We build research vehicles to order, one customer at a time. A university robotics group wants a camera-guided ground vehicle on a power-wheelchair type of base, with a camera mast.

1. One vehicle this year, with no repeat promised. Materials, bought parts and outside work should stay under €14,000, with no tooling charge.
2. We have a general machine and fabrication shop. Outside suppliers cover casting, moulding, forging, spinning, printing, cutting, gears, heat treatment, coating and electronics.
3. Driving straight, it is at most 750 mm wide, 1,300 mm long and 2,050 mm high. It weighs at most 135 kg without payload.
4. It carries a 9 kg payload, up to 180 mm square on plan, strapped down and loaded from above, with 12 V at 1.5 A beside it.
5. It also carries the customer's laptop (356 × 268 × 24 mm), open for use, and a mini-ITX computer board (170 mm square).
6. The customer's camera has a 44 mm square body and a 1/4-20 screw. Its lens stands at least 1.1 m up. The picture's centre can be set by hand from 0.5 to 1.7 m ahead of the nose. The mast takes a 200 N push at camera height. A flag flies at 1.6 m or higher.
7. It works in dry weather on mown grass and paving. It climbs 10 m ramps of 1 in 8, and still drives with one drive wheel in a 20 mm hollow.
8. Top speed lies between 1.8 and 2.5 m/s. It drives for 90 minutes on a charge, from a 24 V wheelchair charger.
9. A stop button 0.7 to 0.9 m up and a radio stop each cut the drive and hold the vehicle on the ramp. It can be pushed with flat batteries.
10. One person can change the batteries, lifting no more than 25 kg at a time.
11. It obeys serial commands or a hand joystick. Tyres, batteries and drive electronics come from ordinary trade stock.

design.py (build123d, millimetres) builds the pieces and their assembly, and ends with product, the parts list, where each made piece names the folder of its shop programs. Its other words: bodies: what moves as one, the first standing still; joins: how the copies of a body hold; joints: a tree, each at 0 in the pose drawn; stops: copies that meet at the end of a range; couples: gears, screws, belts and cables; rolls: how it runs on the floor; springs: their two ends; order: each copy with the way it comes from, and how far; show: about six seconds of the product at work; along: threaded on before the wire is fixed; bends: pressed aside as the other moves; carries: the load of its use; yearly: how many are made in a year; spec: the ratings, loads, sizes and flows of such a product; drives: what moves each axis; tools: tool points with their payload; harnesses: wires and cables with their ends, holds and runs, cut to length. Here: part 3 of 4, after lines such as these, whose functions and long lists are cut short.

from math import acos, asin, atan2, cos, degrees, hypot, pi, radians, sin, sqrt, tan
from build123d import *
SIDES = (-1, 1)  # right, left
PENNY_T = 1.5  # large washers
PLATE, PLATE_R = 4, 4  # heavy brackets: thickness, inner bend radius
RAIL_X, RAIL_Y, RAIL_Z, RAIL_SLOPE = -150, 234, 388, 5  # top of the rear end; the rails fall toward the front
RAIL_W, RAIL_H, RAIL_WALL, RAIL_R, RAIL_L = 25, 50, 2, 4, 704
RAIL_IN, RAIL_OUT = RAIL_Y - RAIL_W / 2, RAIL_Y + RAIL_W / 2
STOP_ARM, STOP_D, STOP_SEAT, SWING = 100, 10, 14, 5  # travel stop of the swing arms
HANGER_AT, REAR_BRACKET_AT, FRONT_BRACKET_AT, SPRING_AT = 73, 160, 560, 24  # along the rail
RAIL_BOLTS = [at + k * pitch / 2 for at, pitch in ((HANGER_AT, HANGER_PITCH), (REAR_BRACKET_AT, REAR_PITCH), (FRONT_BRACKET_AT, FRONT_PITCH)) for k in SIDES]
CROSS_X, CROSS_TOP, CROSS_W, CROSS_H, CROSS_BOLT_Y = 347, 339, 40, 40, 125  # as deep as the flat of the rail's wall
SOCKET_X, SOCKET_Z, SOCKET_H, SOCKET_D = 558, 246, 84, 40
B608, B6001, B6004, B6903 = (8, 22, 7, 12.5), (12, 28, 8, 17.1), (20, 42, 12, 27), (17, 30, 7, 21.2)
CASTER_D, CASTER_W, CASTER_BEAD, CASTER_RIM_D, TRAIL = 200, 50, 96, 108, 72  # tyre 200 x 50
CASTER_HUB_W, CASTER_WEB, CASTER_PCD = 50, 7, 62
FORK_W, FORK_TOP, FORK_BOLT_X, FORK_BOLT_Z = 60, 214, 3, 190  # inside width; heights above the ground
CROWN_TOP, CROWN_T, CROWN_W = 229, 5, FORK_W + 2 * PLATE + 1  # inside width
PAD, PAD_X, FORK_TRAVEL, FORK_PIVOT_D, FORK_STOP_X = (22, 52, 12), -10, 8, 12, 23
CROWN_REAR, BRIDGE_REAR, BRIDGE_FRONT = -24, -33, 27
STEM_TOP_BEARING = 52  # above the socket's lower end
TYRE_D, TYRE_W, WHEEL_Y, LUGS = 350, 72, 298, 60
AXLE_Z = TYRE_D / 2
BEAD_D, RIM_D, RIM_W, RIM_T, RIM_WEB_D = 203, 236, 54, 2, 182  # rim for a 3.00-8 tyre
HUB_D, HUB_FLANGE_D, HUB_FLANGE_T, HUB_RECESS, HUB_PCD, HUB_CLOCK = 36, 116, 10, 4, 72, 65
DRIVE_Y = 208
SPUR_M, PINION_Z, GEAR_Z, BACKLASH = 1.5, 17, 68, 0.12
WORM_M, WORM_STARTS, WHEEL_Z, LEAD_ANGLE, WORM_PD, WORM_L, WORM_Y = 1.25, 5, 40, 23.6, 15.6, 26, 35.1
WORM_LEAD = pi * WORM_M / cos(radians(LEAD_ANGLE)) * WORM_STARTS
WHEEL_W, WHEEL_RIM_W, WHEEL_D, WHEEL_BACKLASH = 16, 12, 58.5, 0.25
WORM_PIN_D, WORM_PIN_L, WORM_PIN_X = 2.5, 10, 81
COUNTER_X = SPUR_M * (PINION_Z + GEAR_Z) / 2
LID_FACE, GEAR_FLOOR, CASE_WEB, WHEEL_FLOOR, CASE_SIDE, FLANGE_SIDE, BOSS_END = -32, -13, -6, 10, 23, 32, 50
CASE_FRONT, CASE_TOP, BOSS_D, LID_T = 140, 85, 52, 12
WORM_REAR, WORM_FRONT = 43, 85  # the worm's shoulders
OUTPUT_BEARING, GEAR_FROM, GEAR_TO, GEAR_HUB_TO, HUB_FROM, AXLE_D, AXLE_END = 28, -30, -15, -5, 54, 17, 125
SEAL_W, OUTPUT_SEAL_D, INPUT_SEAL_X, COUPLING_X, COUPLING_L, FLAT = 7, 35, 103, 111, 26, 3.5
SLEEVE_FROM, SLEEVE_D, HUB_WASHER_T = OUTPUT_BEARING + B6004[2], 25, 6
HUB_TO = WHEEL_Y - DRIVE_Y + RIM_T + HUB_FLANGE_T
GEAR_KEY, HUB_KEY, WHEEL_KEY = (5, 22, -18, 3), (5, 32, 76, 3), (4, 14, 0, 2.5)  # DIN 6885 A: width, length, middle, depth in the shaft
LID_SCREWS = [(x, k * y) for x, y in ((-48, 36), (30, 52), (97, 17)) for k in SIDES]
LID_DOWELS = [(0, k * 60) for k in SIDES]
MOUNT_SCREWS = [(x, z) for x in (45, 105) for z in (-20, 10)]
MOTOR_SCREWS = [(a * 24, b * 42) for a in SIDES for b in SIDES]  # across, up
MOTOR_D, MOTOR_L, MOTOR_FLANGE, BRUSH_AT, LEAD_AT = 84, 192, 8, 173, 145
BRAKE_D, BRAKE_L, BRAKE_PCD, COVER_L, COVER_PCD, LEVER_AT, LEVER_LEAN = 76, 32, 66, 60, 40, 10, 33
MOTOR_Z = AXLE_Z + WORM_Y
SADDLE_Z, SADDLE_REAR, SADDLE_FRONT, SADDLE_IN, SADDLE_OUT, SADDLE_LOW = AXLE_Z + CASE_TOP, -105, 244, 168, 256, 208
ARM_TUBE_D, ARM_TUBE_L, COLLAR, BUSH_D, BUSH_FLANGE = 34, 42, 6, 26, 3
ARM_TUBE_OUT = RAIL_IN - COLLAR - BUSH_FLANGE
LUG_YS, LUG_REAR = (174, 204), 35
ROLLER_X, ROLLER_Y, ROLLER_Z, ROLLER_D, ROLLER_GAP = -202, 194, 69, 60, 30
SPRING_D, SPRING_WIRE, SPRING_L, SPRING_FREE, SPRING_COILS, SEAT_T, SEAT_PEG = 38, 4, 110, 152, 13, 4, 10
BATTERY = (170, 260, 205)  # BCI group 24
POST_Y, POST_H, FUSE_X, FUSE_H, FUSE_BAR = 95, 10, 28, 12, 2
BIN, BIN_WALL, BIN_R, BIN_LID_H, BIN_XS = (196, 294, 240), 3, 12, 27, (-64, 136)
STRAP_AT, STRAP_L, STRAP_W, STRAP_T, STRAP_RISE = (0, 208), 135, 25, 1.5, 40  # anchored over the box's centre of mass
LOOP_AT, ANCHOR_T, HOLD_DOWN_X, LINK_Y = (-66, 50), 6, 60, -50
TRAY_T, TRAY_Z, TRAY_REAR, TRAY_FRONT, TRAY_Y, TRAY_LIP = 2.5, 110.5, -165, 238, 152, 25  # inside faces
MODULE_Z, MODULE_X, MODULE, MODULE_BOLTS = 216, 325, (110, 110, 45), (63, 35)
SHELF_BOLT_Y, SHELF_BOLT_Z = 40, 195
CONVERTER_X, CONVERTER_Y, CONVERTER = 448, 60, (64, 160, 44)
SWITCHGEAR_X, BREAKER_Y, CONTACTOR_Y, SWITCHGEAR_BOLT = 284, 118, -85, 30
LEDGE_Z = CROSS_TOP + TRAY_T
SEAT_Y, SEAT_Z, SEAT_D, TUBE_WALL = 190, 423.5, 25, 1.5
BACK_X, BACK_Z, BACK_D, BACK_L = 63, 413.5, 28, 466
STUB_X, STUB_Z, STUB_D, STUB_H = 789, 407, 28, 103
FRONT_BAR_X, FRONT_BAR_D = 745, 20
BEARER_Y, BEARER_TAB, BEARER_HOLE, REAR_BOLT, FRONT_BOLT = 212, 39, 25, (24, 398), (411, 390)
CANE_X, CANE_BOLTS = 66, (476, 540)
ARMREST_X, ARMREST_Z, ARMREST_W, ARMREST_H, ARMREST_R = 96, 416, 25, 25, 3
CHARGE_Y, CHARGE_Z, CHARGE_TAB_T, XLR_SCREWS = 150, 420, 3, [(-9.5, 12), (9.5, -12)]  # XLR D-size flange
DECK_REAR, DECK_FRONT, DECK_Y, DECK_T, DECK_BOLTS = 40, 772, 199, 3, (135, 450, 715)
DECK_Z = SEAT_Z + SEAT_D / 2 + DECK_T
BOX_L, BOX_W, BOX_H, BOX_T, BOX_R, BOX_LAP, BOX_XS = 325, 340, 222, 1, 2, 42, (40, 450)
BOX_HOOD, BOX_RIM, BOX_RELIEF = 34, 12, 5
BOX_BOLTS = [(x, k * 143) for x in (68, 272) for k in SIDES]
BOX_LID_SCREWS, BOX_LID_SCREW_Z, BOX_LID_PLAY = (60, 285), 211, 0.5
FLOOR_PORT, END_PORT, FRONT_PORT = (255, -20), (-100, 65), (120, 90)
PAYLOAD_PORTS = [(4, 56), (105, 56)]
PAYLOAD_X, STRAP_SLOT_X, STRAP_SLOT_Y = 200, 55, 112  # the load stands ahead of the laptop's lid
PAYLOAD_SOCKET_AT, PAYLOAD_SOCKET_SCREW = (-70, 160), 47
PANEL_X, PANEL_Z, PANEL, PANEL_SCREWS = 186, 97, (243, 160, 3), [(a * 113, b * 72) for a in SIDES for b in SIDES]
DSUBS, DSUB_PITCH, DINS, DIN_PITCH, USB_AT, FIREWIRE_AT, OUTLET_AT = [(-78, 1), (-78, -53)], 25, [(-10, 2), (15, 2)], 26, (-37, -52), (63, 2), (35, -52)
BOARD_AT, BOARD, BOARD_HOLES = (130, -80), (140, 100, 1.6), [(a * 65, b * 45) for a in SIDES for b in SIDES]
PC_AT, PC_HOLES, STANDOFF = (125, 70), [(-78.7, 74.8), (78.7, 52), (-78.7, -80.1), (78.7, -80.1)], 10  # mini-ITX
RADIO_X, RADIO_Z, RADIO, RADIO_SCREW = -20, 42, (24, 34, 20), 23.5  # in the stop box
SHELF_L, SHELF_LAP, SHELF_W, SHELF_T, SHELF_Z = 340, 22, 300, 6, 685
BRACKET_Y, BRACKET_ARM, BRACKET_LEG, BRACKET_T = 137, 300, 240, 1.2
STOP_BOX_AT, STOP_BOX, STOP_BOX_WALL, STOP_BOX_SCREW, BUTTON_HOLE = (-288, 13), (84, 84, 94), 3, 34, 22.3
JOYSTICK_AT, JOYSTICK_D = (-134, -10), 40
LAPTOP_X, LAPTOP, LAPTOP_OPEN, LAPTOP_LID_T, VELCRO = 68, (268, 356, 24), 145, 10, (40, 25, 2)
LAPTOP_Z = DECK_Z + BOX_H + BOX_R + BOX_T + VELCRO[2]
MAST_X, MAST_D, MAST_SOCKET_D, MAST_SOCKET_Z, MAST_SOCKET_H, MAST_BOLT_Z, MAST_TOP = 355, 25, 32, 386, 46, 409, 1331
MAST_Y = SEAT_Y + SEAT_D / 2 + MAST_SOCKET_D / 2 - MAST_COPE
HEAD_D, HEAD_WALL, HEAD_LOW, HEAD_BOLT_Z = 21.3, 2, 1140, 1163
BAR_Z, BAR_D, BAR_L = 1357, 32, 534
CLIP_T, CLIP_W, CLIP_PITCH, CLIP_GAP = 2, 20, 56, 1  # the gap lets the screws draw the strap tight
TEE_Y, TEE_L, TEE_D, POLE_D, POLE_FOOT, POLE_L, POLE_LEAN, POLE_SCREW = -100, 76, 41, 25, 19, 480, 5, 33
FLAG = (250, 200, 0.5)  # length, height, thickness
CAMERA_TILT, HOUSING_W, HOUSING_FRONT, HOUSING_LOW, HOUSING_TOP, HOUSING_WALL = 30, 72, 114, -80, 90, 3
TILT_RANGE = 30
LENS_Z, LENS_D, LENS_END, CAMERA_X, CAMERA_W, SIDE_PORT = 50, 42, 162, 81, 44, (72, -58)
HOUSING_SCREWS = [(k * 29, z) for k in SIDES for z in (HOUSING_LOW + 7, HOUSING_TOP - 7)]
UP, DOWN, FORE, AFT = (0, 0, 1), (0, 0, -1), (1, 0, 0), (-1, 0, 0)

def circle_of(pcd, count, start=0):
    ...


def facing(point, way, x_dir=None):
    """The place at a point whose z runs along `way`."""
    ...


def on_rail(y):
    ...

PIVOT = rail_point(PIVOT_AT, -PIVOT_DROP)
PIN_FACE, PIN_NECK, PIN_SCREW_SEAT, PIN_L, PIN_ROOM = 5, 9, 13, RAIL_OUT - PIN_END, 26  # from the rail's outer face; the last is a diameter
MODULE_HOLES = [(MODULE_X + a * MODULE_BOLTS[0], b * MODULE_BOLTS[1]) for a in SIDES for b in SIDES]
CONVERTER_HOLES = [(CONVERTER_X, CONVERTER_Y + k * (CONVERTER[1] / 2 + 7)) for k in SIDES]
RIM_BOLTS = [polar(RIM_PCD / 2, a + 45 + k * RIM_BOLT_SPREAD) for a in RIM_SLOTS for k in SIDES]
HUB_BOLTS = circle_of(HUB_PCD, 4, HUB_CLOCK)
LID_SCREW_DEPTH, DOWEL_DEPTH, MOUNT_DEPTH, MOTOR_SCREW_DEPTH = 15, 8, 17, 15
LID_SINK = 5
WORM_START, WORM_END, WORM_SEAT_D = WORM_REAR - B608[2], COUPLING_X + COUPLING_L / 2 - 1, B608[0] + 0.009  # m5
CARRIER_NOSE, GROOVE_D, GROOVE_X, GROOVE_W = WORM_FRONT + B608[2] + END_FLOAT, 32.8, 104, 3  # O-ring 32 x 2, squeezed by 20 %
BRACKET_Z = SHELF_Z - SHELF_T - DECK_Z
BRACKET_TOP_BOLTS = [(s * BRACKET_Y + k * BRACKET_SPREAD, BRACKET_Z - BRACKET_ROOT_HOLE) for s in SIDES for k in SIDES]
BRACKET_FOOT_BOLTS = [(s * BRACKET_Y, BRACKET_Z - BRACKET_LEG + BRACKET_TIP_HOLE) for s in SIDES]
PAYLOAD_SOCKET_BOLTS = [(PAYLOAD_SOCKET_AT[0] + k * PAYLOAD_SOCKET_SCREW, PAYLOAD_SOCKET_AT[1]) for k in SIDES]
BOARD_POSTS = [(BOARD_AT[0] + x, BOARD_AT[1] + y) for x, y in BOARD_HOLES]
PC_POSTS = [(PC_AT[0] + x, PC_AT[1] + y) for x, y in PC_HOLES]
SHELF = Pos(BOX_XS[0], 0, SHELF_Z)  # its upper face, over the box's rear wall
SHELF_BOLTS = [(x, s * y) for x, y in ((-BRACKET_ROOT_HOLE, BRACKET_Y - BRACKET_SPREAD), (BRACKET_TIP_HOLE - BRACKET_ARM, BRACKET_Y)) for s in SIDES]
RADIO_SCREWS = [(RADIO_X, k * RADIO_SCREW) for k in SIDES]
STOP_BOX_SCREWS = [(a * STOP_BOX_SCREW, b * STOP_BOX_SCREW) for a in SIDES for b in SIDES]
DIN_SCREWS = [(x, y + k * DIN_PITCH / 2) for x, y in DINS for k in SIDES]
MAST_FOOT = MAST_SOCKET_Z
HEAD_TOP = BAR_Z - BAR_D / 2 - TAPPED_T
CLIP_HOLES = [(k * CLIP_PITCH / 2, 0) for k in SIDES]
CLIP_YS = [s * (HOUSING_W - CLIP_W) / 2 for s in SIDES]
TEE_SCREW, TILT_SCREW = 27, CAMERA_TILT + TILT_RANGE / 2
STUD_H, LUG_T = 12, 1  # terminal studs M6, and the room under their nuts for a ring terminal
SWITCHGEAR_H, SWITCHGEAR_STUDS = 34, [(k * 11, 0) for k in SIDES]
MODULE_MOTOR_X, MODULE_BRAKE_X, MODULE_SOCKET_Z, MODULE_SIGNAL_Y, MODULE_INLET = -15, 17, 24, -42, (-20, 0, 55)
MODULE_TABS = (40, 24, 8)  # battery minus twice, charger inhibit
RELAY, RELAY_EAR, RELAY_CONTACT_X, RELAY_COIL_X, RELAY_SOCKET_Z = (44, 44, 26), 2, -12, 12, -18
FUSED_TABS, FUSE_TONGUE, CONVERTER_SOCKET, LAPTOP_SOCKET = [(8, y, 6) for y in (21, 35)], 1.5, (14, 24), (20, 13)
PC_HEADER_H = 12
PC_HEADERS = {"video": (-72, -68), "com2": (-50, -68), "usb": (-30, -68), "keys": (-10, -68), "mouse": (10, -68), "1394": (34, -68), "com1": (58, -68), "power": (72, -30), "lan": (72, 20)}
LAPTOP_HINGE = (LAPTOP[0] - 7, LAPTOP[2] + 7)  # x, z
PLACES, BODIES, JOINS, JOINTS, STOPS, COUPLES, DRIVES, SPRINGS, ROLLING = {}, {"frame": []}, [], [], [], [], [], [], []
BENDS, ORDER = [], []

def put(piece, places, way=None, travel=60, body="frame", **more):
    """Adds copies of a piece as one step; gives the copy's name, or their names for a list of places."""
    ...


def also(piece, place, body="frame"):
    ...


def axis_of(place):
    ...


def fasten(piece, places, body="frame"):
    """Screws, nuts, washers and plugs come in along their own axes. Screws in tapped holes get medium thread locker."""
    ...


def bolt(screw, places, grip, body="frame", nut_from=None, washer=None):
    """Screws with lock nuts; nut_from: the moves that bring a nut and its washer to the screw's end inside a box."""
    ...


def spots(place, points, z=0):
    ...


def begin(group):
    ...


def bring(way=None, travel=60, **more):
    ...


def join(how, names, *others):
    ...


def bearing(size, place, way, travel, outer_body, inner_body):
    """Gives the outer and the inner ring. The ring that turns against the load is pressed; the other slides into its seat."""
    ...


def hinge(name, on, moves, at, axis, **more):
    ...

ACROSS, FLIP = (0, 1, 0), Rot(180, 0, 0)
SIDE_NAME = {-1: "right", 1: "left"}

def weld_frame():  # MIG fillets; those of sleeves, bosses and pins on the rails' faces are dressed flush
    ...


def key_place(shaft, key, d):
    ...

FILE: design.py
def build_drive_unit(s):
    side, out, inward = SIDE_NAME[s], (0, s, 0), (0, -s, 0)
    arm, wheel, counter, rotor, lever = (f"{side} {name}" for name in ("arm", "wheel", "countershaft", "rotor", "brake lever"))
    at = facing((0, s * DRIVE_Y, AXLE_Z), out)
    at_counter, at_worm = at * Pos(COUNTER_X, 0, 0), facing((0, s * DRIVE_Y, MOTOR_Z), FORE, UP)
    at_motor = facing((CASE_FRONT, s * DRIVE_Y, MOTOR_Z), FORE, out)
    at_brake = at_motor * Pos(0, 0, MOTOR_L)
    begin(f"{side} drive unit")
    case = put(f"{side.title()} gear case", at, body=arm)
    rear_ring = bearing(608, at_worm * Pos(0, 0, WORM_START), FORE, 110, arm, rotor)[1]
    begin(f"{side} gear train")
    shaft = put("Output shaft", at, body=wheel)
    join("press", put("Key 5x5x22", key_place(at, GEAR_KEY, AXLE_D), FORE, 20, wheel), shaft)
    gear = put("Output gear", at, inward, 40, wheel)
    put("Gear spacer", at * Pos(0, 0, LID_FACE), inward, 15, wheel)
    join("press", bearing(6004, at * Pos(0, 0, OUTPUT_BEARING), out, 100, arm, wheel)[1], shaft)
    join("press", bearing(6903, at * Pos(0, 0, LID_FACE - B6903[2]), inward, 15, arm, wheel)[1], shaft)
    begin(f"{side} countershaft set")
    pinion = put("Countershaft", at_counter, body=counter)
    join("press", put("Key 4x4x14", key_place(at_counter, WHEEL_KEY, B6001[0]), FORE, 20, counter), pinion)
    worm_wheel = put("Worm wheel", at_counter, out, 30, counter)
    put("Wheel spacer", at_counter * Pos(0, 0, WHEEL_W / 2), out, 15, counter)
    join("press", bearing(6001, at_counter * Pos(0, 0, WHEEL_FLOOR), out, 15, arm, counter)[1], pinion)
    join("press", bearing(6001, at_counter * Pos(0, 0, LID_FACE - B6001[2]), inward, 15, arm, counter)[1], pinion)
    bring(FORE, 30)  # sideways into mesh: the gear's rim lies between the worm wheel and the lid's bearing
    bring(inward, 160)  # both shafts are held in mesh, and go into the case together
    begin(f"{side} worm set")
    worm_shaft, worm = put("Worm shaft", at_worm, body=rotor), put("Worm", at_worm, AFT, 55, rotor)
    join("press", put("Spring pin", at_worm * facing((-WORM_PIN_L / 2, 0, WORM_PIN_X), FORE), UP, 15, rotor), worm_shaft, worm)
    join("press", bearing(608, at_worm * Pos(0, 0, WORM_FRONT), FORE, 45, arm, rotor)[1], worm_shaft)
    bring(FORE, 110, lead=WORM_LEAD, at=list(at_worm.position))  # the worm screws into mesh
    join("glue", rear_ring, worm_shaft)  # retaining compound
    begin(f"{side} input seal")
    carrier = put("Seal carrier", at_worm, body=arm)
    put("O-ring", at_worm * Pos(0, 0, GROOVE_X + GROOVE_W / 2), AFT, 20, arm)
    join("press", put("Input seal", at_worm * Pos(0, 0, INPUT_SEAL_X + SEAL_W) * FLIP, FORE, 40, arm), carrier)
    bring(FORE)
    join("press", put("Dowel 4x16", spots(at, LID_DOWELS, LID_FACE + DOWEL_DEPTH - 17), inward, 20, arm), case)
    put("Gear case lid", at * Pos(0, 0, LID_FACE), inward, 20, arm)  # over 110 g of semi-fluid grease, which the wheel carries up to the worm; on a film of flange sealant
    fasten("Cap screw M4x16", [p * FLIP for p in spots(at, LID_SCREWS, LID_FACE - LID_T + LID_SINK)], arm)
    join("press", put("Output seal", at * Pos(0, 0, BOSS_END) * FLIP, out, 85, arm), case)
    put("Seal sleeve", at, out, 90, wheel)
    put("Coupling", at_worm * Pos(0, 0, COUPLING_X), FORE, 35, rotor)
    stator = put("Motor stator", at_motor, FORE, 30, arm)
    armature = also("Motor armature", at_worm * Pos(0, 0, CASE_FRONT), rotor)
    fasten("Cap screw M5x16", spots(at_motor, MOTOR_SCREWS, MOTOR_FLANGE), arm)
    brake = put("Brake body", at_brake, FORE, 30, arm)
    also("Brake disc", at_worm * Pos(0, 0, CASE_FRONT + MOTOR_L), rotor)  # it slides on the shaft's flat
    pivot = (CASE_FRONT + MOTOR_L + LEVER_AT, s * DRIVE_Y, MOTOR_Z)
    handle = also("Brake lever", facing(pivot, out, (-sin(radians(LEVER_LEAN)), 0, cos(radians(LEVER_LEAN)))), lever)
    fasten("Cap screw M4x40", spots(at_brake, circle_of(BRAKE_PCD, 3, 90), BRAKE_L), arm)
    put("Brake cover", at_brake, FORE, 50, arm)
    put("Cap screw M4x12", spots(at_brake, circle_of(COVER_PCD, 2), BRAKE_L + 4), FORE, 40, arm)
    bring(DOWN, 30)
    hinge(wheel, arm, wheel, at.position, ACROSS)
    hinge(counter, arm, counter, at_counter.position, ACROSS)
    hinge(rotor, arm, rotor, at_worm.position, FORE)
    hinge(lever, arm, lever, pivot, ACROSS, range=[0, 15], holds_by=[handle, brake])
    COUPLES.append({"follows": counter, "drive": wheel, "ratio": -GEAR_Z / PINION_Z, "between": [pinion, gear]})
    COUPLES.append({"follows": rotor, "drive": counter, "ratio": -WHEEL_Z / WORM_STARTS, "between": [worm, worm_wheel]})
    # 200 W at 3800 rpm is 0.5 N m; through 32:1 at 75 % that is 12 N m at 119 rpm, and three times as much at the 35 A limit
    DRIVES.append({"joint": wheel, "by": [stator, armature], "rated": 12, "peak": 36, "speed": 712, "brake": True})
    return at, shaft


def build_swing_arm(s):
    side, out, inward, number = SIDE_NAME[s], (0, s, 0), (0, -s, 0), SIDES.index(s) + 1
    arm, roller, swing = f"{side} arm", f"{side} roller", f"{side} swing"
    hinge(swing, "frame", arm, (PIVOT[0], s * (ARM_TUBE_OUT - ARM_TUBE_L / 2), PIVOT[1]), ACROSS, range=[-SWING, SWING])

    def on_pivot(y, way):
        return facing((PIVOT[0], s * y, PIVOT[1]), way)

    spring_top = on_rail(s * RAIL_Y) * Pos(SPRING_AT, 0, -RAIL_H)
    spring_foot = spring_top * Pos(0, 0, -SPRING_L - 2 * SEAT_T)
    begin(f"{side} swing arm")
    saddle = put(f"{side.title()} saddle", Pos(), body=arm)
    lugs = [put("Arm lug", on_pivot(y + PLATE / 2, (0, -1, 0)), UP, 20, arm) for y in LUG_YS]
    pivot_tube = put("Arm tube", on_pivot(ARM_TUBE_OUT, inward), out, 50, arm)
    plates = [put("Anti-tip plate", facing((0, s * (ROLLER_Y + k * (ROLLER_GAP + PLATE) / 2), 0), (0, -1, 0)), AFT, 140, arm) for k in SIDES]
    tab = put("Spring tab", spring_foot * Pos(0, 0, -PLATE / 2) * Rot(90 - 90 * s, 0, 0), AFT, 70, arm)
    join("weld", lugs + plates, saddle)
    join("weld", lugs, pivot_tube)
    join("weld", tab, plates[1])
    join("press", fasten("Pivot bush", [on_pivot(ARM_TUBE_OUT, out), on_pivot(ARM_TUBE_OUT - ARM_TUBE_L, inward)], arm), pivot_tube)
    at, shaft = build_drive_unit(s)
    fasten("Cap screw M6x16", [Pos(x, s * (DRIVE_Y + z), SADDLE_Z + PLATE) for x, z in MOUNT_SCREWS], arm)
    at_roller = facing((ROLLER_X, s * ROLLER_Y, ROLLER_Z), out)
    begin(f"{side} anti-tip roller")
    put("Anti-tip roller", at_roller, body=roller)
    put("Roller sleeve", at_roller * Pos(0, 0, -ROLLER_GAP / 2), out, 35, arm)
    bring(AFT, 80)
    bolt("Cap screw M8x50", [at_roller * Pos(0, 0, ROLLER_GAP / 2 + PLATE)], ROLLER_GAP + 2 * PLATE, arm)
    hinge(roller, arm, roller, at_roller.position, ACROSS)
    bring(path=[[0, -s * 5.4, 0], [0, 0, -150]])
    join("press", put("Pivot pin", on_pivot(RAIL_OUT, inward), out, 85), f"Pivot boss-{number}")
    bolt("Cap screw M8x80", [on_pivot(RAIL_OUT - PIN_SCREW_SEAT, out)], PIN_L - PIN_SCREW_SEAT, washer="Penny washer M8")
    put("Spring seat", spring_foot, axis_of(spring_foot), 10, arm)
    put("Spring seat", spring_top * FLIP, axis_of(spring_top * FLIP), 10)
    spring = put("Suspension spring", spring_foot * Pos(0, 0, SEAT_T), out, 60)  # 5 N/mm, squeezed by 42 between its seats; the weight asks for 206 N
    SPRINGS.append({"copy": spring, "from": ["frame", list((spring_top * Pos(0, 0, -SEAT_T)).position)], "to": [arm, list((spring_foot * Pos(0, 0, SEAT_T)).position)]})
    STOPS.extend({"joint": swing, "at": k * SWING, "between": [lugs[1], f"Stop pin-{number}"]} for k in SIDES)
    join("press", fasten("Pivot plug", [on_pivot(RAIL_OUT, out)]), f"Pivot boss-{number}")
    join("press", fasten("Rail plug", [on_rail(s * RAIL_Y) * facing((0, 0, -RAIL_H / 2), AFT, UP)]), f"Side rail-{number}")
    return at, shaft


def fit_drive_wheel(s, at, shaft):
    wheel, out, inward = f"{SIDE_NAME[s]} wheel", (0, s, 0), (0, -s, 0)
    middle = at * Pos(0, 0, WHEEL_Y - DRIVE_Y)
    join("press", put("Key 5x5x32", key_place(at, HUB_KEY, AXLE_D), FORE, 20, wheel), shaft)
    begin(f"{SIDE_NAME[s]} drive wheel")
    put("Wheel hub", at, body=wheel)
    halves = [put("Rim half", middle, inward, 80, wheel)]
    ROLLING.append([wheel, put("Drive tyre", middle, inward, 80, wheel)])
    halves.append(put("Rim half", middle * Rot(0, 0, 2 * HUB_CLOCK) * FLIP, inward, 50, wheel))
    join("press", halves, ROLLING[-1][1])  # the bead is 2 % under size, and the bolts draw both cones into it
    bolt("Hexagon bolt M6x12", spots(middle, RIM_BOLTS, RIM_T), 2 * RIM_T, wheel)
    bolt("Hexagon bolt M6x20", spots(at, HUB_BOLTS, HUB_TO - HUB_RECESS), HUB_FLANGE_T - HUB_RECESS + 2 * RIM_T, wheel)
    bring(out, 80)
    fasten("Washer M12", [at * Pos(0, 0, HUB_TO)], wheel)
    fasten("Lock nut M12", [at * Pos(0, 0, HUB_TO + HUB_WASHER_T)], wheel)


def build_caster(s):
    side, out, inward, socket = SIDE_NAME[s], (0, s, 0), (0, -s, 0), f"Caster socket-{SIDES.index(s) + 1}"
    swivel, fork, wheel = f"{side} swivel", f"{side} fork", f"{side} caster wheel"
    ground = Pos(SOCKET_X, s * RAIL_Y, 0)
    mouth, axle, pivot = ground * Pos(0, 0, SOCKET_Z), ground * facing((-TRAIL, 0, CASTER_D / 2), out), ground * facing((FORK_BOLT_X, 0, FORK_BOLT_Z), out)
    join("press", bearing(6903, mouth, DOWN, 20, "frame", swivel)[0], socket)
    put("Stem spacer", mouth * Pos(0, 0, B6903[2]), UP, 90, swivel)
    join("press", bearing(6903, mouth * Pos(0, 0, STEM_TOP_BEARING), UP, 40, "frame", swivel)[0], socket)
    begin(f"{side} caster")
    crown = put("Caster crown", ground, body=swivel)
    join("weld", crown, put("Caster stem", ground * Pos(0, 0, CROWN_TOP), UP, 20, swivel))
    bump_z = FORK_BOLT_Z + (FORK_TOP - FORK_BOLT_Z) / cos(radians(FORK_TRAVEL)) + (FORK_BOLT_X - CROWN_REAR + PLATE) * tan(radians(FORK_TRAVEL))
    bump_stop = put("Fork stop", ground * Pos(CROWN_REAR - PLATE / 2, 0, bump_z), AFT, 20, swivel)  # it keeps the tyre off the brake cover
    join("weld", bump_stop, crown)
    pad = put("Fork pad", ground * Pos(PAD_X, 0, CROWN_TOP - CROWN_T - PAD[2]), DOWN, 60, swivel)
    join("glue", pad, crown)
    begin(f"{side} fork weldment")
    bridge = put("Fork bridge", ground * Pos(0, 0, FORK_TOP), body=fork)
    stop = put("Fork stop", ground * Pos(FORK_STOP_X, 0, FORK_TOP), UP, 20, fork)
    join("weld", [stop, *[put("Fork leg", ground * facing((0, k * (FORK_W + PLATE) / 2, 0), (0, -1, 0)), (0, k, 0), 20, fork) for k in SIDES]], bridge)
    put("Fork sleeve", pivot * Pos(0, 0, -CROWN_W / 2), out, 75, swivel)
    bring(DOWN)
    bolt("Cap screw M8x90", [pivot * Pos(0, 0, CROWN_W / 2 + CROWN_T)], CROWN_W + 2 * CROWN_T, swivel)
    begin(f"{side} caster wheel set")
    halves = [put("Caster hub half", axle, body=wheel)]
    ROLLING.append([wheel, put("Caster tyre", axle, inward, 50, wheel)])
    halves.append(put("Caster hub half", axle * FLIP, inward, 40, wheel))
    join("press", halves, ROLLING[-1][1])  # the bead is 2 % under size
    bolt("Button screw M5x25", spots(axle, circle_of(CASTER_PCD, 3), CASTER_WEB), 2 * CASTER_WEB, wheel)
    inside = CASTER_HUB_W / 2 - B608[2]
    join("press", bearing(608, axle * Pos(0, 0, inside), out, 15, wheel, fork)[0], halves[0])
    put("Axle sleeve", axle * Pos(0, 0, -inside), inward, 50, fork)
    join("press", bearing(608, axle * FLIP * Pos(0, 0, inside), inward, 15, wheel, fork)[0], halves[1])
    fasten("Axle spacer", [p * Pos(0, 0, CASTER_HUB_W / 2) for p in (axle, axle * FLIP)], fork)
    bring(DOWN, 130)
    bolt("Cap screw M8x80", [axle * Pos(0, 0, FORK_W / 2 + PLATE)], FORK_W + 2 * PLATE, fork)
    bring(DOWN, 90)
    put("Stem washer", mouth * Pos(0, 0, STEM_TOP_BEARING + B6903[2]), UP, 30, swivel)
    put("Lock nut M12", mouth * Pos(0, 0, STEM_TOP_BEARING + B6903[2] + 2), UP, 30, swivel)
    join("press", fasten("Socket cap", [mouth * Pos(0, 0, SOCKET_H)]), socket)
    hinge(swivel, "frame", swivel, mouth.position, UP)
    hinge(fork, swivel, fork, pivot.position, ACROSS, range=[0, FORK_TRAVEL], holds_by="load")  # a bump lifts it off its stop, into the pad
    hinge(wheel, fork, wheel, axle.position, ACROSS)
    STOPS.extend([{"joint": fork, "at": 0, "between": [stop, crown]}, {"joint": fork, "at": FORK_TRAVEL, "between": [bridge, bump_stop]}])
    BENDS.append([pad, bridge])


AT_MODULE, AT_BREAKER, AT_CONTACTOR = Pos(MODULE_X, 0, MODULE_Z), Pos(SWITCHGEAR_X, BREAKER_Y, LEDGE_Z), Pos(SWITCHGEAR_X, CONTACTOR_Y, LEDGE_Z)
POST_Z = TRAY_Z + BIN_WALL + BATTERY[2] + POST_H
AT_RELAY = AT_MODULE * Pos(MODULE_BOLTS[0], 0, -TRAY_T)
AT_FUSES = [Pos(x, POST_Y, POST_Z) for x in BIN_XS]

def fit_battery_box(x, way, name, tray):
    """way: +1 for the front box, whose strap is laid forward."""
    at = Pos(x, 0, TRAY_Z)
    handles = [("Carry strap", STRAP_AT, Rot(0, 90 + way * (90 - STRAP_RISE), 0), UP)] + [("Pull loop", LOOP_AT, Rot(), AFT)] * (way > 0)
    begin(f"{name} battery box")
    box = put("Battery box", at)
    for piece, (u, v), lean, side in handles:
        put(piece, at * Pos(u, 0, v) * lean, side)
        seats = [at * facing((u, s * (BIN[1] / 2 + STRAP_T), v), (0, s, 0)) for s in SIDES]
        fasten("Penny washer M5", seats)
        bolt("Button screw M5x16", [p * Pos(0, 0, PENNY_T) for p in seats], PENNY_T + STRAP_T + ANCHOR_T)
    bring(UP, 300)
    join("rests", box, tray)
    join("rests", put("Battery", at * Pos(0, 0, BIN_WALL), UP, 260), box)
    return box


def fit_power():
    begin("battery tray")
    tray = put("Battery tray", Pos())
    for s in SIDES:
        join("weld", put("Tray hanger", on_rail(s * RAIL_Y) * Pos(HANGER_AT, 0, 0) * Rot(0, 0, 90 - 90 * s), (0, s, 0), 20), tray)
    bring(UP, 300)
    bolt("Cap screw M6x65", [on_rail(s * RAIL_Y) * Pos(x, 0, PLATE) for s in SIDES for x in RAIL_BOLTS[:2]], RAIL_H + PLATE)
    bolt("Button screw M6x55", [Pos(CROSS_X, s * CROSS_BOLT_Y, LEDGE_Z) for s in SIDES], CROSS_H + TRAY_T)
    put("Breaker", AT_BREAKER, UP)
    put("Contactor", AT_CONTACTOR, UP)
    bolt("Button screw M5x16", [at * Pos(k * SWITCHGEAR_BOLT, 0, 4) for at in (AT_BREAKER, AT_CONTACTOR) for k in SIDES], 4 + TRAY_T)
    begin("power shelf")
    put("Module shelf", Pos())
    put("Power module", AT_MODULE, UP)
    put("Converter", Pos(CONVERTER_X, CONVERTER_Y, MODULE_Z), UP)
    bolt("Button screw M5x16", spots(Pos(), MODULE_HOLES[:2] + CONVERTER_HOLES, MODULE_Z + 4), 4 + TRAY_T)
    put("Brake relay", AT_RELAY, DOWN)
    bolt("Button screw M5x16", spots(Pos(), MODULE_HOLES[2:], MODULE_Z + 4), 4 + TRAY_T + RELAY_EAR)
    bring(FORE, 350)
    bolt("Button screw M6x16", [facing((TRAY_FRONT, s * SHELF_BOLT_Y, SHELF_BOLT_Z), AFT) for s in SIDES], 2 * TRAY_T)
    put("Fuse block", AT_BREAKER * Pos(*SWITCHGEAR_STUDS[0], SWITCHGEAR_H), UP, 30)
    boxes = [fit_battery_box(x, way, name, tray) for x, way, name in zip(BIN_XS, SIDES, ("rear", "front"))]
    put("Battery fuse", AT_FUSES, UP, 45)
    terminals = [p for at in (AT_BREAKER, AT_CONTACTOR) for p in spots(at, SWITCHGEAR_STUDS, SWITCHGEAR_H)]
    put("Terminal nut", [at * seat for at in AT_FUSES for seat in (Pos(0, -2 * POST_Y, LUG_T), Pos(0, 0, FUSE_BAR), Pos(FUSE_X, 0, FUSE_H + LUG_T))]
        + [at * Pos(0, 0, LUG_T + under) for at, under in zip(terminals, (FUSE_TONGUE, 0, 0, 0))], UP, 45)
    for at, turn, unit in zip(terminals, (-90, -90, 90, 0), ("Breaker-1", "Breaker-1", "Contactor-1", "Contactor-1")):
        join("press", put("Terminal boot", at * Rot(0, 0, turn), UP, 25), unit)
    for x, way, piece, box in zip(BIN_XS, SIDES, ("Rear battery lid", "Front battery lid"), boxes):
        lid = put(piece, Pos(x, 0, TRAY_Z + BIN[2]), UP, 50)
        join("rests", lid, box)
        join("tie", put("Hold-down strap", Pos(x - way * HOLD_DOWN_X, 0, 0), in_place="tied"), lid, tray)


AT_CHARGE = facing((STUB_X + STUB_D / 2 + CHARGE_TAB_T, CHARGE_Y, CHARGE_Z), FORE)


def fit_seat_frame():
    for s in SIDES:
        for end, along in (("rear", REAR_BRACKET_AT), ("front", FRONT_BRACKET_AT)):
            put(f"{SIDE_NAME[s].title()} {end} bracket", on_rail(s * RAIL_Y) * Pos(along, 0, 0), UP, 20)
        bolt("Cap screw M6x65", spots(on_rail(s * RAIL_Y), [(x, 0) for x in RAIL_BOLTS[2:]], PLATE), RAIL_H + PLATE, nut_from=[[0, s * 60, 0]])
    begin("seat frame")  # MIG fillets
    bar = put("Front bar", facing((FRONT_BAR_X, 0, SEAT_Z), ACROSS))
    tubes = [put("Seat tube", Pos(0, s * SEAT_Y, SEAT_Z), (0, s, 0), 30) for s in SIDES]
    back = put("Back tube", facing((BACK_X, -BACK_L / 2, BACK_Z), ACROSS), (-0.6, 0, -0.8), 40)
    bearers = [put("Front bearer", Pos(FRONT_BOLT[0], 0, FRONT_BOLT[1]) * Rot(0, 0, 180), DOWN, 20), put("Rear bearer", Pos(REAR_BOLT[0], 0, REAR_BOLT[1]), AFT, 20)]
    join("weld", tubes, bar, back, bearers[0])
    join("weld", bearers[1], back)
    for (x, z), plate in zip((FRONT_BOLT, REAR_BOLT), bearers):
        join("weld", fasten("Weld nut M8", [facing((x, s * (BEARER_Y - PLATE), z), (0, -s, 0)) for s in SIDES]), plate)
    stubs, cane_y = [], SEAT_Y + SEAT_D / 2
    gusset_x = MAST_X - sqrt((MAST_SOCKET_D / 2) ** 2 - (MAST_Y - cane_y - PLATE) ** 2)
    for s, seat_tube in zip(SIDES, tubes):
        stubs.append(put("Leg rest stub", Pos(STUB_X, s * SEAT_Y, STUB_Z), FORE, 30))
        cane = put("Cane bracket", facing((0, s * (cane_y + PLATE / 2), 0), (0, -1, 0)), UP, 30)
        socket = put(f"{SIDE_NAME[s].title()} mast socket", Pos(MAST_X, s * MAST_Y, MAST_SOCKET_Z), (0, s, 0), 20)
        gusset = put("Mast gusset", facing((gusset_x, s * (cane_y + PLATE / 2), MAST_SOCKET_Z), (0, -1, 0)), AFT, 20)
        join("weld", [stubs[-1], cane, socket, gusset], seat_tube)
        join("weld", gusset, socket)
        join("weld", put("Armrest socket", Pos(ARMREST_X, s * (cane_y + PLATE + ARMREST_W / 2), ARMREST_Z), (0, s, 0), 30), cane)
    join("weld", put("Charging tab", AT_CHARGE * Pos(0, 0, -CHARGE_TAB_T), FORE, 20), stubs[1])
    fasten("Charging socket", [AT_CHARGE])
    fasten("Button screw M3x8", spots(AT_CHARGE, XLR_SCREWS, 2))
    for s, stub in zip(SIDES, stubs):
        join("press", fasten("Tube plug", [Pos(STUB_X, s * SEAT_Y, STUB_Z + STUB_H), Pos(STUB_X, s * SEAT_Y, STUB_Z) * FLIP]), stub)
        join("press", fasten("Tube plug", [facing((BACK_X, s * BACK_L / 2, BACK_Z), (0, s, 0))]), back)
    put("Deck", Pos(0, 0, DECK_Z - DECK_T), UP, 130)
    bolt("Button screw M6x12", [facing((CANE_X, s * (cane_y + PLATE), z), (0, s, 0)) for s in SIDES for z in CANE_BOLTS], PLATE)
    bolt("Button screw M6x40", [Pos(x, s * SEAT_Y, DECK_Z) for x in DECK_BOLTS for s in SIDES], SEAT_D + DECK_T)
    fit_boxes()
    bring(UP, 80)
    fasten("Hexagon bolt M8x20", [facing((x, s * (BEARER_Y + PLATE), z), (0, s, 0)) for x, z in (REAR_BOLT, FRONT_BOLT) for s in SIDES])
    join("tie", put("Payload strap", [AT_PAYLOAD * Pos(PAYLOAD_X + k * STRAP_SLOT_X, 0, 0) for k in SIDES], in_place="tied"), "Payload box floor-1")


AT_BOX, AT_PAYLOAD = (Pos(x, 0, DECK_Z) for x in BOX_XS)
OUT_OF_BOX = [[70, 0, 0], [0, 0, 260]]
AT_PANEL = AT_BOX * facing((PANEL_X, -BOX_W / 2 - PANEL[2], PANEL_Z), (0, -1, 0))  # its outer face
AT_STOP_BOX = SHELF * Pos(*STOP_BOX_AT)
AT_JOYSTICK = SHELF * facing((*JOYSTICK_AT, VELCRO[2] + JOYSTICK_D / 2 - 0.5), FORE)
AT_PAYLOAD_SOCKET = AT_PAYLOAD * facing((BOX_T, *PAYLOAD_SOCKET_AT), FORE, DOWN)  # on the rear wall under the hood, its inlet downward
AT_LAPTOP = Pos(LAPTOP_X, 0, LAPTOP_Z)
AT_CAMERA = Pos(MAST_X, 0, BAR_Z) * Rot(0, CAMERA_TILT, 0)


def fit_boxes():  # spot welds through the laps
    for name, at in (("Computer", AT_BOX), ("Payload", AT_PAYLOAD)):
        begin(f"{name.lower()} box")
        floor = put(f"{name} box floor", at)
        wall, end = put(f"{name} box wall", at, UP, 30), put(f"{name} box end", at, AFT, 30)
        join("weld", [wall, end], floor)
        join("weld", end, wall)
        ports = [(wall, facing((BOX_L, *p), FORE)) for p in (PAYLOAD_PORTS if at is AT_PAYLOAD else [FRONT_PORT])]
        ports += [(end, facing((0, *END_PORT), AFT)), (floor, Pos(*FLOOR_PORT, BOX_T))] * (at is AT_BOX)
        if at is AT_BOX:
            join("press", put("Standoff", spots(at, BOARD_POSTS + PC_POSTS), DOWN, 20), floor)  # clinched: the sheet flows into a groove under a flush head
        for sheet, port in ports:
            join("snap", fasten("Grommet", [at * port]), sheet)
        if at is AT_PAYLOAD:
            put("Payload socket", AT_PAYLOAD_SOCKET, FORE, 40)
            bolt("Button screw M5x12", [at * facing((0, *p), AFT) for p in PAYLOAD_SOCKET_BOLTS], BOX_T + 3, nut_from=OUT_OF_BOX)
        bring(UP, 130)
        bolt("Button screw M5x12", spots(at, BOX_BOLTS, BOX_T), BOX_T + DECK_T)


def fit_electronics():
    put("Shelf bracket", [AT_BOX * Pos(0, s * BRACKET_Y, BRACKET_Z) for s in SIDES], AFT, 30)
    bolt("Button screw M5x12", [AT_BOX * facing((-BRACKET_T, *p), AFT) for p in BRACKET_TOP_BOLTS], BRACKET_T + BOX_T, nut_from=OUT_OF_BOX, washer="Penny washer M5")
    bolt("Button screw M5x12", [AT_BOX * facing((-BRACKET_T, *p), AFT) for p in BRACKET_FOOT_BOLTS], BRACKET_T + 2 * BOX_T, nut_from=OUT_OF_BOX)
    for piece, at in (("Interface board", BOARD_AT), ("Motherboard", PC_AT)):
        put(piece, AT_BOX * Pos(*at, STANDOFF), UP, 230)
    fasten("Button screw M3x8", spots(AT_BOX, BOARD_POSTS + PC_POSTS, STANDOFF + BOARD[2]))
    begin("connector panel")
    panel = put("Connector panel", AT_PANEL * Pos(0, 0, -PANEL[2]))
    put("D-sub socket", spots(AT_PANEL, DSUBS), ACROSS, 15)
    put("Keyboard socket", spots(AT_PANEL, DINS), ACROSS, 15)
    fasten("Button screw M3x8", spots(AT_PANEL, DIN_SCREWS + [(x + k * DSUB_PITCH / 2, y) for x, y in DSUBS for k in SIDES]))
    for piece, at in (("USB socket", USB_AT), ("Camera socket", FIREWIRE_AT), ("Power outlet", OUTLET_AT)):
        join("snap", fasten(piece, spots(AT_PANEL, [at])), panel)
    bring((0, -1, 0), 40)
    fasten("Tapping screw 4.2x9.5", spots(AT_PANEL, PANEL_SCREWS))
    begin("rear shelf")
    shelf = put("Shelf", SHELF)
    begin("stop box")
    top = AT_STOP_BOX * Pos(0, 0, STOP_BOX[2])
    put("Stop box", AT_STOP_BOX)
    switch = [put("Stop button body", top, UP, 50), also("Stop button head", top, "stop button")]
    put("Stop button nut", top * Pos(0, 0, -STOP_BOX_WALL) * FLIP, DOWN, 100)
    put("Stop receiver", AT_STOP_BOX * Pos(0, 0, RADIO_Z), DOWN, 100)
    put("Tapping screw 4.2x13", [p * FLIP for p in spots(AT_STOP_BOX, RADIO_SCREWS, RADIO_Z - 2)], DOWN, 60)
    JOINTS.append({"name": "stop button", "type": "slide", "on": "frame", "moves": "stop button", "at": list((top * Pos(0, 0, 16)).position), "axis": list(DOWN), "range": [0, 5], "holds_by": switch})
    bring(UP, 20)
    fasten("Tapping screw 4.2x19", [p * FLIP for p in spots(AT_STOP_BOX, STOP_BOX_SCREWS, -SHELF_T)])
    pad = put("Velcro pad", SHELF * Pos(JOYSTICK_AT[0] + 25, JOYSTICK_AT[1]), UP, 20)
    join("glue", [shelf, put("Joystick", AT_JOYSTICK, UP, 20)], pad)
    bring(UP, 30)
    fasten("Penny washer M5", spots(SHELF, SHELF_BOLTS))
    bolt("Button screw M5x16", spots(SHELF, SHELF_BOLTS, PENNY_T), PENNY_T + SHELF_T + BRACKET_T)


def raise_mast():
    strap_foot = CLIP_GAP + CLIP_T - BAR_D / 2
    for s in SIDES:
        foot = Pos(MAST_X, s * MAST_Y, 0)
        begin(f"{SIDE_NAME[s]} post")
        join("glue", put("Mast post", foot * Pos(0, 0, MAST_FOOT)), put("Post foot", foot * Pos(0, 0, MAST_FOOT), DOWN))
        bring(UP)
        put("Lock nut M6", foot * facing((MAST_SOCKET_D / 2, 0, MAST_BOLT_Z), FORE), (0, s, 0))
        fasten("Button screw M6x40", [foot * facing((-MAST_D / 2, 0, MAST_BOLT_Z), AFT)])
        begin(f"{SIDE_NAME[s]} post head")
        join("weld", put("Post head tube", foot * Pos(0, 0, HEAD_LOW)), put("Post head plate", foot * Pos(0, 0, HEAD_TOP), UP, 20))
        bring(UP, 200)
        bolt("Button screw M6x35", [foot * facing((-MAST_D / 2, 0, HEAD_BOLT_Z), AFT)], MAST_D)
    at_tee = Pos(MAST_X, TEE_Y, BAR_Z) * Rot(0, -POLE_LEAN, 0)
    begin("crossbar")
    bar = put("Crossbar", facing((MAST_X, -BAR_L / 2, BAR_Z), ACROSS, tuple(-at_tee.x_axis.direction)))
    put("Pole tee", at_tee, (0, -1, 0), 230)
    pole = put("Pole", at_tee * Pos(0, 0, POLE_FOOT), axis_of(at_tee), 30)
    fasten("Tapping screw 4.2x13", [at_tee * facing(p, AFT) for p in ((-TEE_D / 2, TEE_SCREW, 0), (-POLE_D / 2 - 4, 0, POLE_SCREW))])
    join("press", fasten("Pole plug", [at_tee * Pos(0, 0, POLE_FOOT + POLE_L)]), pole)
    bring(UP, 30)
    on_posts = [Pos(MAST_X, s * MAST_Y, BAR_Z) for s in SIDES]
    join("clamp", put("Pipe strap", on_posts, UP, 40), bar)
    fasten("Button screw M5x10", [p for at in on_posts for p in spots(at, CLIP_HOLES, strap_foot)])
    join("tie", put("Flag", at_tee * Pos(0, 0, POLE_FOOT + POLE_L - 10 - FLAG[1]), in_place="tied"), pole)
    rearward = AT_CAMERA * facing((0, 0, 0), AFT, UP)
    begin("camera")
    housing = put("Camera housing", AT_CAMERA, body="camera")
    join("snap", fasten("Housing grommet", [AT_CAMERA * facing((SIDE_PORT[0], -HOUSING_W / 2, SIDE_PORT[1]), (0, -1, 0))], "camera"), housing)
    put("Camera", AT_CAMERA, axis_of(rearward), 150, "camera")
    fasten("Camera screw", [AT_CAMERA * Pos(CAMERA_X, 0, HOUSING_TOP)], "camera")
    at_cover = AT_CAMERA * facing((BAR_D / 2, 0, 0), FORE)
    put("Camera cover", at_cover, axis_of(rearward), 20, "camera")
    fasten("Tapping screw 4.2x19", [p * FLIP for p in spots(at_cover, HOUSING_SCREWS)], "camera")
    bring(axis_of(at_cover), 30)
    on_camera = [Pos(0, y, 0) * rearward for y in CLIP_YS]
    straps = put("Camera strap", on_camera, axis_of(rearward), 40, "camera")
    fasten("Button screw M5x10", [p for at in on_camera for p in spots(at, CLIP_HOLES, strap_foot)], "camera")
    fasten("Tapping screw 4.2x13", [Pos(MAST_X, y, BAR_Z) * Rot(0, TILT_SCREW, 0) * facing((-BAR_D / 2, 0, 0), AFT) for y in CLIP_YS])
    hinge("camera tilt", "frame", "camera", AT_CAMERA.position, ACROSS, range=[0, TILT_RANGE], holds_by=[straps[0], bar])  # four screws draw the straps onto the bar: about 25 N m against 0.6


def close_up():
    lid = put("Computer box lid", AT_BOX, path=[[BOX_HOOD, 0, 0], [0, 0, 40]])
    fasten("Tapping screw 4.2x9.5", [AT_BOX * facing((x, s * (BOX_W / 2 + BOX_LID_PLAY + BOX_T), BOX_LID_SCREW_Z), (0, s, 0)) for x in BOX_LID_SCREWS for s in SIDES])
    pads = put("Velcro pad", spots(AT_LAPTOP, [(x, s * 135) for x in (40, LAPTOP[0] - 40) for s in SIDES], -VELCRO[2]), UP, 20)
    at_lid = AT_LAPTOP * Pos(LAPTOP_HINGE[0], 0, LAPTOP_HINGE[1]) * Rot(0, LAPTOP_OPEN, 0)
    laptop = [put("Laptop base", AT_LAPTOP, UP, 30), also("Laptop lid", at_lid, "laptop lid")]
    also("Laptop screen", at_lid, "laptop lid")
    join("glue", pads, lid, laptop[0])  # each pad is a hook half and a loop half, stuck on, that part by hand
    hinge("laptop lid", "frame", "laptop lid", at_lid.position, ACROSS, range=[-LAPTOP_OPEN, 5], holds_by=laptop)


weld_frame()
AXLES = [build_swing_arm(s) for s in SIDES]
for s in SIDES:
    build_caster(s)
fit_power()
fit_seat_frame()
for s, (at, shaft) in zip(SIDES, AXLES):
    fit_drive_wheel(s, at, shaft)
fit_electronics()
raise_mast()
close_up()


# ---------------------------------------------------------------- wiring
# 24 V: two batteries in series, each with a 60 A fuse on its plus post; the 50 A breaker that is the main switch; the contactor; and the power module, which drives
#       both motors (11 A each, 18 A up a grass bank, 35 A for seconds) and lifts both brakes (0.5 A each) through the brake relay. The AWG8 leads bear 68 A.
#       The fuse block on the breaker's load stud has a 10 A fuse for the converter and one for the charger (8 A).
# Charging: XLR pin 1 plus, 2 minus, 3 inhibit. The charger's plug joins 3 to 2, and the module then won't drive.
# 12 V: from the converter to the interface board, which fuses it for the computer (4 A), the payload (3 A, for a load of 2 A),
#       and the camera, the receiver and the stop chain (1.5 A). 5 V for the logic and the joystick is made on the board. The laptop runs on its own battery.
# Stop chain: 12 V, stop button, radio receiver, the coils of contactor and brake relay, the board's enable transistor. The receiver's contact is shut only while it
#       has power and hears its transmitter. If any link opens, the battery is cut off and both brakes' leads open, so they fall in even while the motors generate.
#       Button and receiver also take away the module's enable.
# Freewheel: a brake's hand release opens the microswitch in series with its coil, and the module won't drive while a brake's circuit is open.

LEFT, RIGHT = (0, 1, 0), (0, -1, 0)
HARNESSES = []


def spot(place, x=0, y=0, z=0):
    return [round(v, 2) for v in (place * Pos(x, y, z)).position]


def way_in(place, way):
    return [round(v, 4) for v in (place * Pos(*way)).position - place.position]


def end(on, by, place, at, out, **ways):
    return {"on": on, "by": by, "at": spot(place, *at), "out": way_in(place, out), **{k: way_in(place, v) if isinstance(v, tuple) else v for k, v in ways.items()}}


def on_board(ref):
    return {"board": "Interface board-1", "ref": ref, "keyed": "a label"}


def on_computer(header, by, **more):
    return end("Motherboard-1", by, AT_BOX * Pos(*PC_AT, STANDOFF), (*PC_HEADERS[header], PC_HEADER_H), UP, row=FORE, **more)


def on_relay(x, s):
    return end("Brake relay-1", "Micro-Fit 2", AT_RELAY, (x, s * RELAY[1] / 2, RELAY_SOCKET_Z), (0, s, 0), row=FORE, keyed="a label")


def tape(on, at, along):
    return {"by": "tape", "on": on, "at": list(at), "along": list(along)}


def tie(on, at, along):
    return {"tie": on, "at": list(at), "along": list(along)}


def harness(name, after, ends, runs, **more):
    HARNESSES.append({"name": name, "after": after, "ends": ends, "runs": runs, **more})


def pin_to_pin(nets, size, colours, amps):
    return [[net, f"a.{k}", f"b.{k}", f"{size} {colour}", amps] for k, (net, colour) in enumerate(zip(nets, colours), 1)]


def wire_base():
    def minus_post(battery):
        return end(f"Battery-{battery}", "ring M6", Pos(BIN_XS[battery - 1], 0, POST_Z), (0, -POST_Y, 0), LEFT, row=UP)

    def plus_post(battery):
        return end(f"Battery fuse-{battery}", "ring M6", AT_FUSES[battery - 1], (FUSE_X, 0, FUSE_H), RIGHT, row=UP)

    def stud(on, place, k, out):
        return end(on, "ring M6", place, (*SWITCHGEAR_STUDS[k], SWITCHGEAR_H), out, row=UP)

    def fused_tab(k):
        return end("Fuse block-1", "spade 6.3", AT_BREAKER * Pos(*SWITCHGEAR_STUDS[0], SWITCHGEAR_H) * Pos(2, 0, 0), FUSED_TABS[k], FORE)

    def module_tab(k):
        return end("Power module-1", "spade 6.3", AT_MODULE, (MODULE[0] / 2 + 2, MODULE_TABS[k], MODULE_SOCKET_Z), FORE)

    def on_converter(s, by):
        return end("Converter-1", by, Pos(CONVERTER_X, CONVERTER_Y, MODULE_Z), (s * CONVERTER_SOCKET[0], CONVERTER[1] / 2, CONVERTER_SOCKET[1]), LEFT, row=FORE)

    def heavy(net, a, b, colour):
        return [net, a, b, "AWG8 silicone " + colour, 40]

    for name, net, colour, a, b, via in (
        ("Battery link", "MID", "blue", plus_post(1), minus_post(2), [310, [-30, 0, 348], [15, LINK_Y + 8, 357], [60, LINK_Y + 8, 357], [120, -48, 338]]),
        ("Breaker link", "+24V", "red", stud("Breaker-1", AT_BREAKER, 0, RIGHT), stud("Contactor-1", AT_CONTACTOR, 0, LEFT), [190, [273, 15, 386]]),
    ):
        harness(name, "Battery fuse-2", {"a": a, "b": b}, [["a", *via, "b"]], wires=[heavy(net, "a.1", "b.1", colour)])
    # To change the batteries: part this plug, undo both hold-down straps, lift the rear lid and undo its terminals; lift that box out, and draw the front one back by its loop.
    main_plug = {"by": "SB50", "at": [SWITCHGEAR_X + 8, 0, LEDGE_Z + 9], "row": list(LEFT)}
    harness("Battery leads", "Battery fuse-2", {"plug": {**main_plug, "out": list(AFT), "mates": "Main leads.plug"}, "plus": plus_post(2), "minus": minus_post(1)},
            [["plug", 155, [215, 10, 357], [175, 30, 348], "plus"], ["plug", 365, [215, -8, 358], [130, -35, 362], [60, LINK_Y - 8, 358], [15, LINK_Y - 8, 358], [-45, -58, 340], "minus"]],
            wires=[heavy("BAT+", "plus.1", "plug.2", "red"), heavy("BAT-", "minus.1", "plug.1", "black")])
    harness("Main leads", "Battery fuse-2", {"plug": {**main_plug, "out": list(FORE), "mates": "Battery leads.plug"}, "plus": stud("Breaker-1", AT_BREAKER, 1, RIGHT),
                                             "run": stud("Contactor-1", AT_CONTACTOR, 1, FORE), "module": end("Power module-1", "SB50", AT_MODULE, MODULE_INLET, FORE, row=LEFT, keyed="its colour")},
            [["plug", 27, "t", 170, [375, 28, 358], [335, 58, 374], "plus"], ["t", 140, [390, 4, 322], [372, 4, 280], "module"], ["module", 120, [368, -12, 276], [374, -50, 296], "u", 110, [362, -74, 368], "run"]],
            holds={"t": tape("Battery tray-1", (CROSS_X + 3, 0, LEDGE_Z + 7), FORE), "u": tape("Cross member-1", (CROSS_X + CROSS_W / 2 + 3.4, -60, CROSS_TOP - CROSS_H / 2), UP)},
            wires=[heavy("BAT+", "plug.2", "plus.1", "red"), heavy("BAT-", "plug.1", "module.1", "black"), heavy("+24V_RUN", "run.1", "module.2", "red")])
    harness("Converter feed", "Battery fuse-2", {"in": on_converter(-1, "Mini-Fit 2"), "plus": fused_tab(1), "minus": module_tab(0)},
            [["in", 160, [425, 185, 270], [385, 195, 318], "t", 140, [374, 138, 345], [345, 150, 378], "plus"], ["in", 180, [412, 168, 245], [402, 100, 242], "minus"]],
            holds={"t": tie("Cross member-1", (CROSS_X + CROSS_W / 2 + 2, 165, CROSS_TOP - 12), RIGHT)},
            wires=[["+24V_AUX", "plus.1", "in.1", "AWG16 red", 4], ["BAT-", "minus.1", "in.2", "AWG16 black", 4]])
    for number, s in enumerate(SIDES, 1):
        motor, inward = Pos(CASE_FRONT, s * DRIVE_Y, MOTOR_Z), (0, -s, 0)
        drive, lift = (end("Power module-1", by, AT_MODULE, (x, s * MODULE[1] / 2, MODULE_SOCKET_Z), (0, s, 0), row=FORE, keyed="a label") for by, x in (("Powerpole 2", MODULE_MOTOR_X), ("Micro-Fit 2", MODULE_BRAKE_X)))
        harness(f"{SIDE_NAME[s].title()} motor", "Battery fuse-2", {"a": drive, "b": end(f"Motor stator-{number}", "lead", motor, (LEAD_AT, -s * 45, 0), inward, row=FORE)},
                [["a", 125, [295, s * 115, 242], "b"]], wires=pin_to_pin([f"MOTOR{number}{pole}" for pole in "+-"], "2.5 mm2 silicone", ["red", "black"], 18))
        harness(f"{SIDE_NAME[s].title()} brake", "Battery fuse-2",
                {"a": lift, "relay": on_relay(RELAY_CONTACT_X, s), "b": end(f"Brake body-{number}", "lead", motor, (MOTOR_L + LEVER_AT, -s * BRAKE_D / 2, 0), inward, row=FORE)},
                [["a", 85, [334, s * 78, 228], [324, s * 64, 208], "y", 47, [368, s * 48, 203], "relay"], ["y", 155, [318, s * 68, 198], [335, s * 125, 200], "b"]],
                holds={"y": tape("Module shelf-1", (348, s * 50, MODULE_Z - TRAY_T - 2.2), FORE)},
                wires=[[f"LIFT{number}", "a.1", "relay.1", "0.5 mm2 flex red", 0.5], [f"BRAKE{number}+", "relay.2", "b.1", "0.5 mm2 flex white", 0.5], [f"BRAKE{number}-", "a.2", "b.2", "0.5 mm2 flex blue", 0.5]])
    harness("12 V supply", "@rear shelf", {"a": on_converter(1, "Mini-Fit 2x2"), "b": on_board("J1")},
            [{"via": ["a", 240, [460, 182, 280], [420, 130, 355], "t", 335, [360, 5, 378], spot(AT_BOX, *FLOOR_PORT, -18), spot(AT_BOX, *FLOOR_PORT, 25), [262, -48, 505], "b"], "cover": "grey sleeve"}],
            holds={"t": tie("Front bearer-1", (FRONT_BOLT[0] - BEARER_HOLE + 2, 70, FRONT_BOLT[1] - 18), RIGHT)}, wires=pin_to_pin(["+12V", "GND"], "AWG16", ["red", "black"], 6))
    harness("Charging lead", "@rear shelf",
            {"plus": fused_tab(0), "minus": module_tab(1), "inhibit": module_tab(2), "socket": end("Charging socket-1", "solder", AT_CHARGE, (0, 0, -19), DOWN, row=FORE, pitch=5)},
            [["plus", 250, [345, 120, 370], [385, 95, 345], [402, 72, 300], "y"], ["minus", 125, [404, 35, 275], "y"], ["inhibit", 140, [404, 20, 278], "y"],
             {"via": ["y", 405, [640, 120, 315], [770, 148, 375], [768, 150, 405], "socket"], "cover": "sleeve"}],
            holds={"y": tape("Converter-1", (CONVERTER_X + 20, 70, MODULE_Z + CONVERTER[2] + 3.8), FORE)},
            wires=[["CHARGE", "plus.1", "socket.1", "AWG16 red", 8], ["BAT-", "minus.1", "socket.2", "AWG16 black", 8], ["INHIBIT", "inhibit.1", "socket.3", "AWG20 blue", 0.01]])


def end_port(y, z):
    """Out through the rear grommet, at that place in its bore."""
    return [spot(AT_BOX, x, END_PORT[0] + y, END_PORT[1] + z) for x in (15, -20)]


def wire_controls():
    harness("Control cable", "@rear shelf",
            {"board": on_board("J8"), "coil": end("Contactor-1", "Micro-Fit 2", AT_CONTACTOR, (0, -27, 15), RIGHT, row=FORE),
             "module": end("Power module-1", "Micro-Fit 2x2", AT_MODULE, (MODULE[0] / 2, MODULE_SIGNAL_Y, MODULE_SOCKET_Z), FORE, row=LEFT), "relay": on_relay(RELAY_COIL_X, -1)},
            [{"via": ["board", 695, [100, -104, 495], *end_port(-2.5, -2.5), [-5, -160, 490], [15, -240, 455], [110, -257, 388], [205, -256, 352], [290, -252, 392], [340, -242, 432], "t", 90, [353, -218, 368], "y"], "cover": "grey sleeve"},
             ["y", 95, [310, -150, 364], "coil"], {"via": ["y", 235, [370, -100, 360], [405, -55, 280], "module"], "cover": "sleeve"},
             {"via": ["y", 290, [380, -110, 352], [404, -85, 270], [402, -70, 205], "relay"], "cover": "sleeve"}],
            holds={"t": tie("Right mast socket-1", (MAST_X, -MAST_Y - MAST_SOCKET_D / 2 - 3.2, MAST_SOCKET_Z + 12), DOWN), "y": {"at": [MAST_X - 5, -175, 368], "along": list(LEFT)}},
            wires=[["SPEED", "board.1", "module.1", "AWG24 yellow", 0.01], ["TURN", "board.2", "module.2", "AWG24 blue", 0.01], ["GND", "board.3", "module.3", "AWG24 black", 0.02],
                   ["STOP_B", "board.4", "coil.1", "AWG24 red", 0.45], ["COIL", "board.5", "coil.2", "AWG24 white", 0.45],
                   ["STOP_B", "board.6", "relay.1", "AWG24 orange", 0.05], ["COIL", "board.7", "relay.2", "AWG24 grey", 0.05], ["STOP_B", "board.8", "module.4", "AWG24 violet", 0.01]])
    harness("Stop button", "@rear shelf", {"a": on_board("J6"), "b": end("Stop button body-1", "lead", AT_STOP_BOX, (0, 0, STOP_BOX[2] - 42), DOWN, row=FORE)},
            [{"via": ["a", 585, [95, -80, 498], *end_port(3.5, -3), [-120, -60, 540], spot(AT_STOP_BOX, 12, -5, -40), spot(AT_STOP_BOX), "b"], "cover": "white sleeve"}],
            wires=pin_to_pin(["+12V_F", "STOP_A"], "AWG24", ["red", "white"], 0.5))
    harness("Radio stop", "@rear shelf", {"a": on_board("J7"), "b": end("Stop receiver-1", "lead", AT_STOP_BOX, (RADIO_X, 0, RADIO_Z - RADIO[2]), DOWN, row=LEFT)},
            [{"via": ["a", 645, [165, -50, 500], [100, -88, 510], *end_port(3.2, 3), [-105, -50, 570], spot(AT_STOP_BOX, RADIO_X + 10, 5, -45), spot(AT_STOP_BOX, RADIO_X), "b"], "cover": "grey sleeve"}],
            wires=pin_to_pin(["+12V_F", "GND", "STOP_A", "STOP_B"], "AWG24", ["red", "black", "white", "grey"], 0.5))
    harness("Joystick", "@rear shelf", {"a": on_board("J9"), "b": end("Joystick-1", "lead", AT_JOYSTICK, (0, 0, 0), DOWN, row=FORE)},
            [{"via": ["a", 467, [95, -98, 508], *end_port(-2.8, 3.6), [0, -145, 540], [25, -185, 620], [-15, -175, 689], "t", 175, [-135, -60, 699], "b"], "cover": "white sleeve"}],
            holds={"t": tape("Shelf-1", spot(SHELF, -110, -125, 2.5), (-0.8, 0.6, 0))},
            wires=pin_to_pin(["+5V", "GND", "JOY_Y", "JOY_X"], "AWG26", ["red", "black", "yellow", "blue"], 0.02))
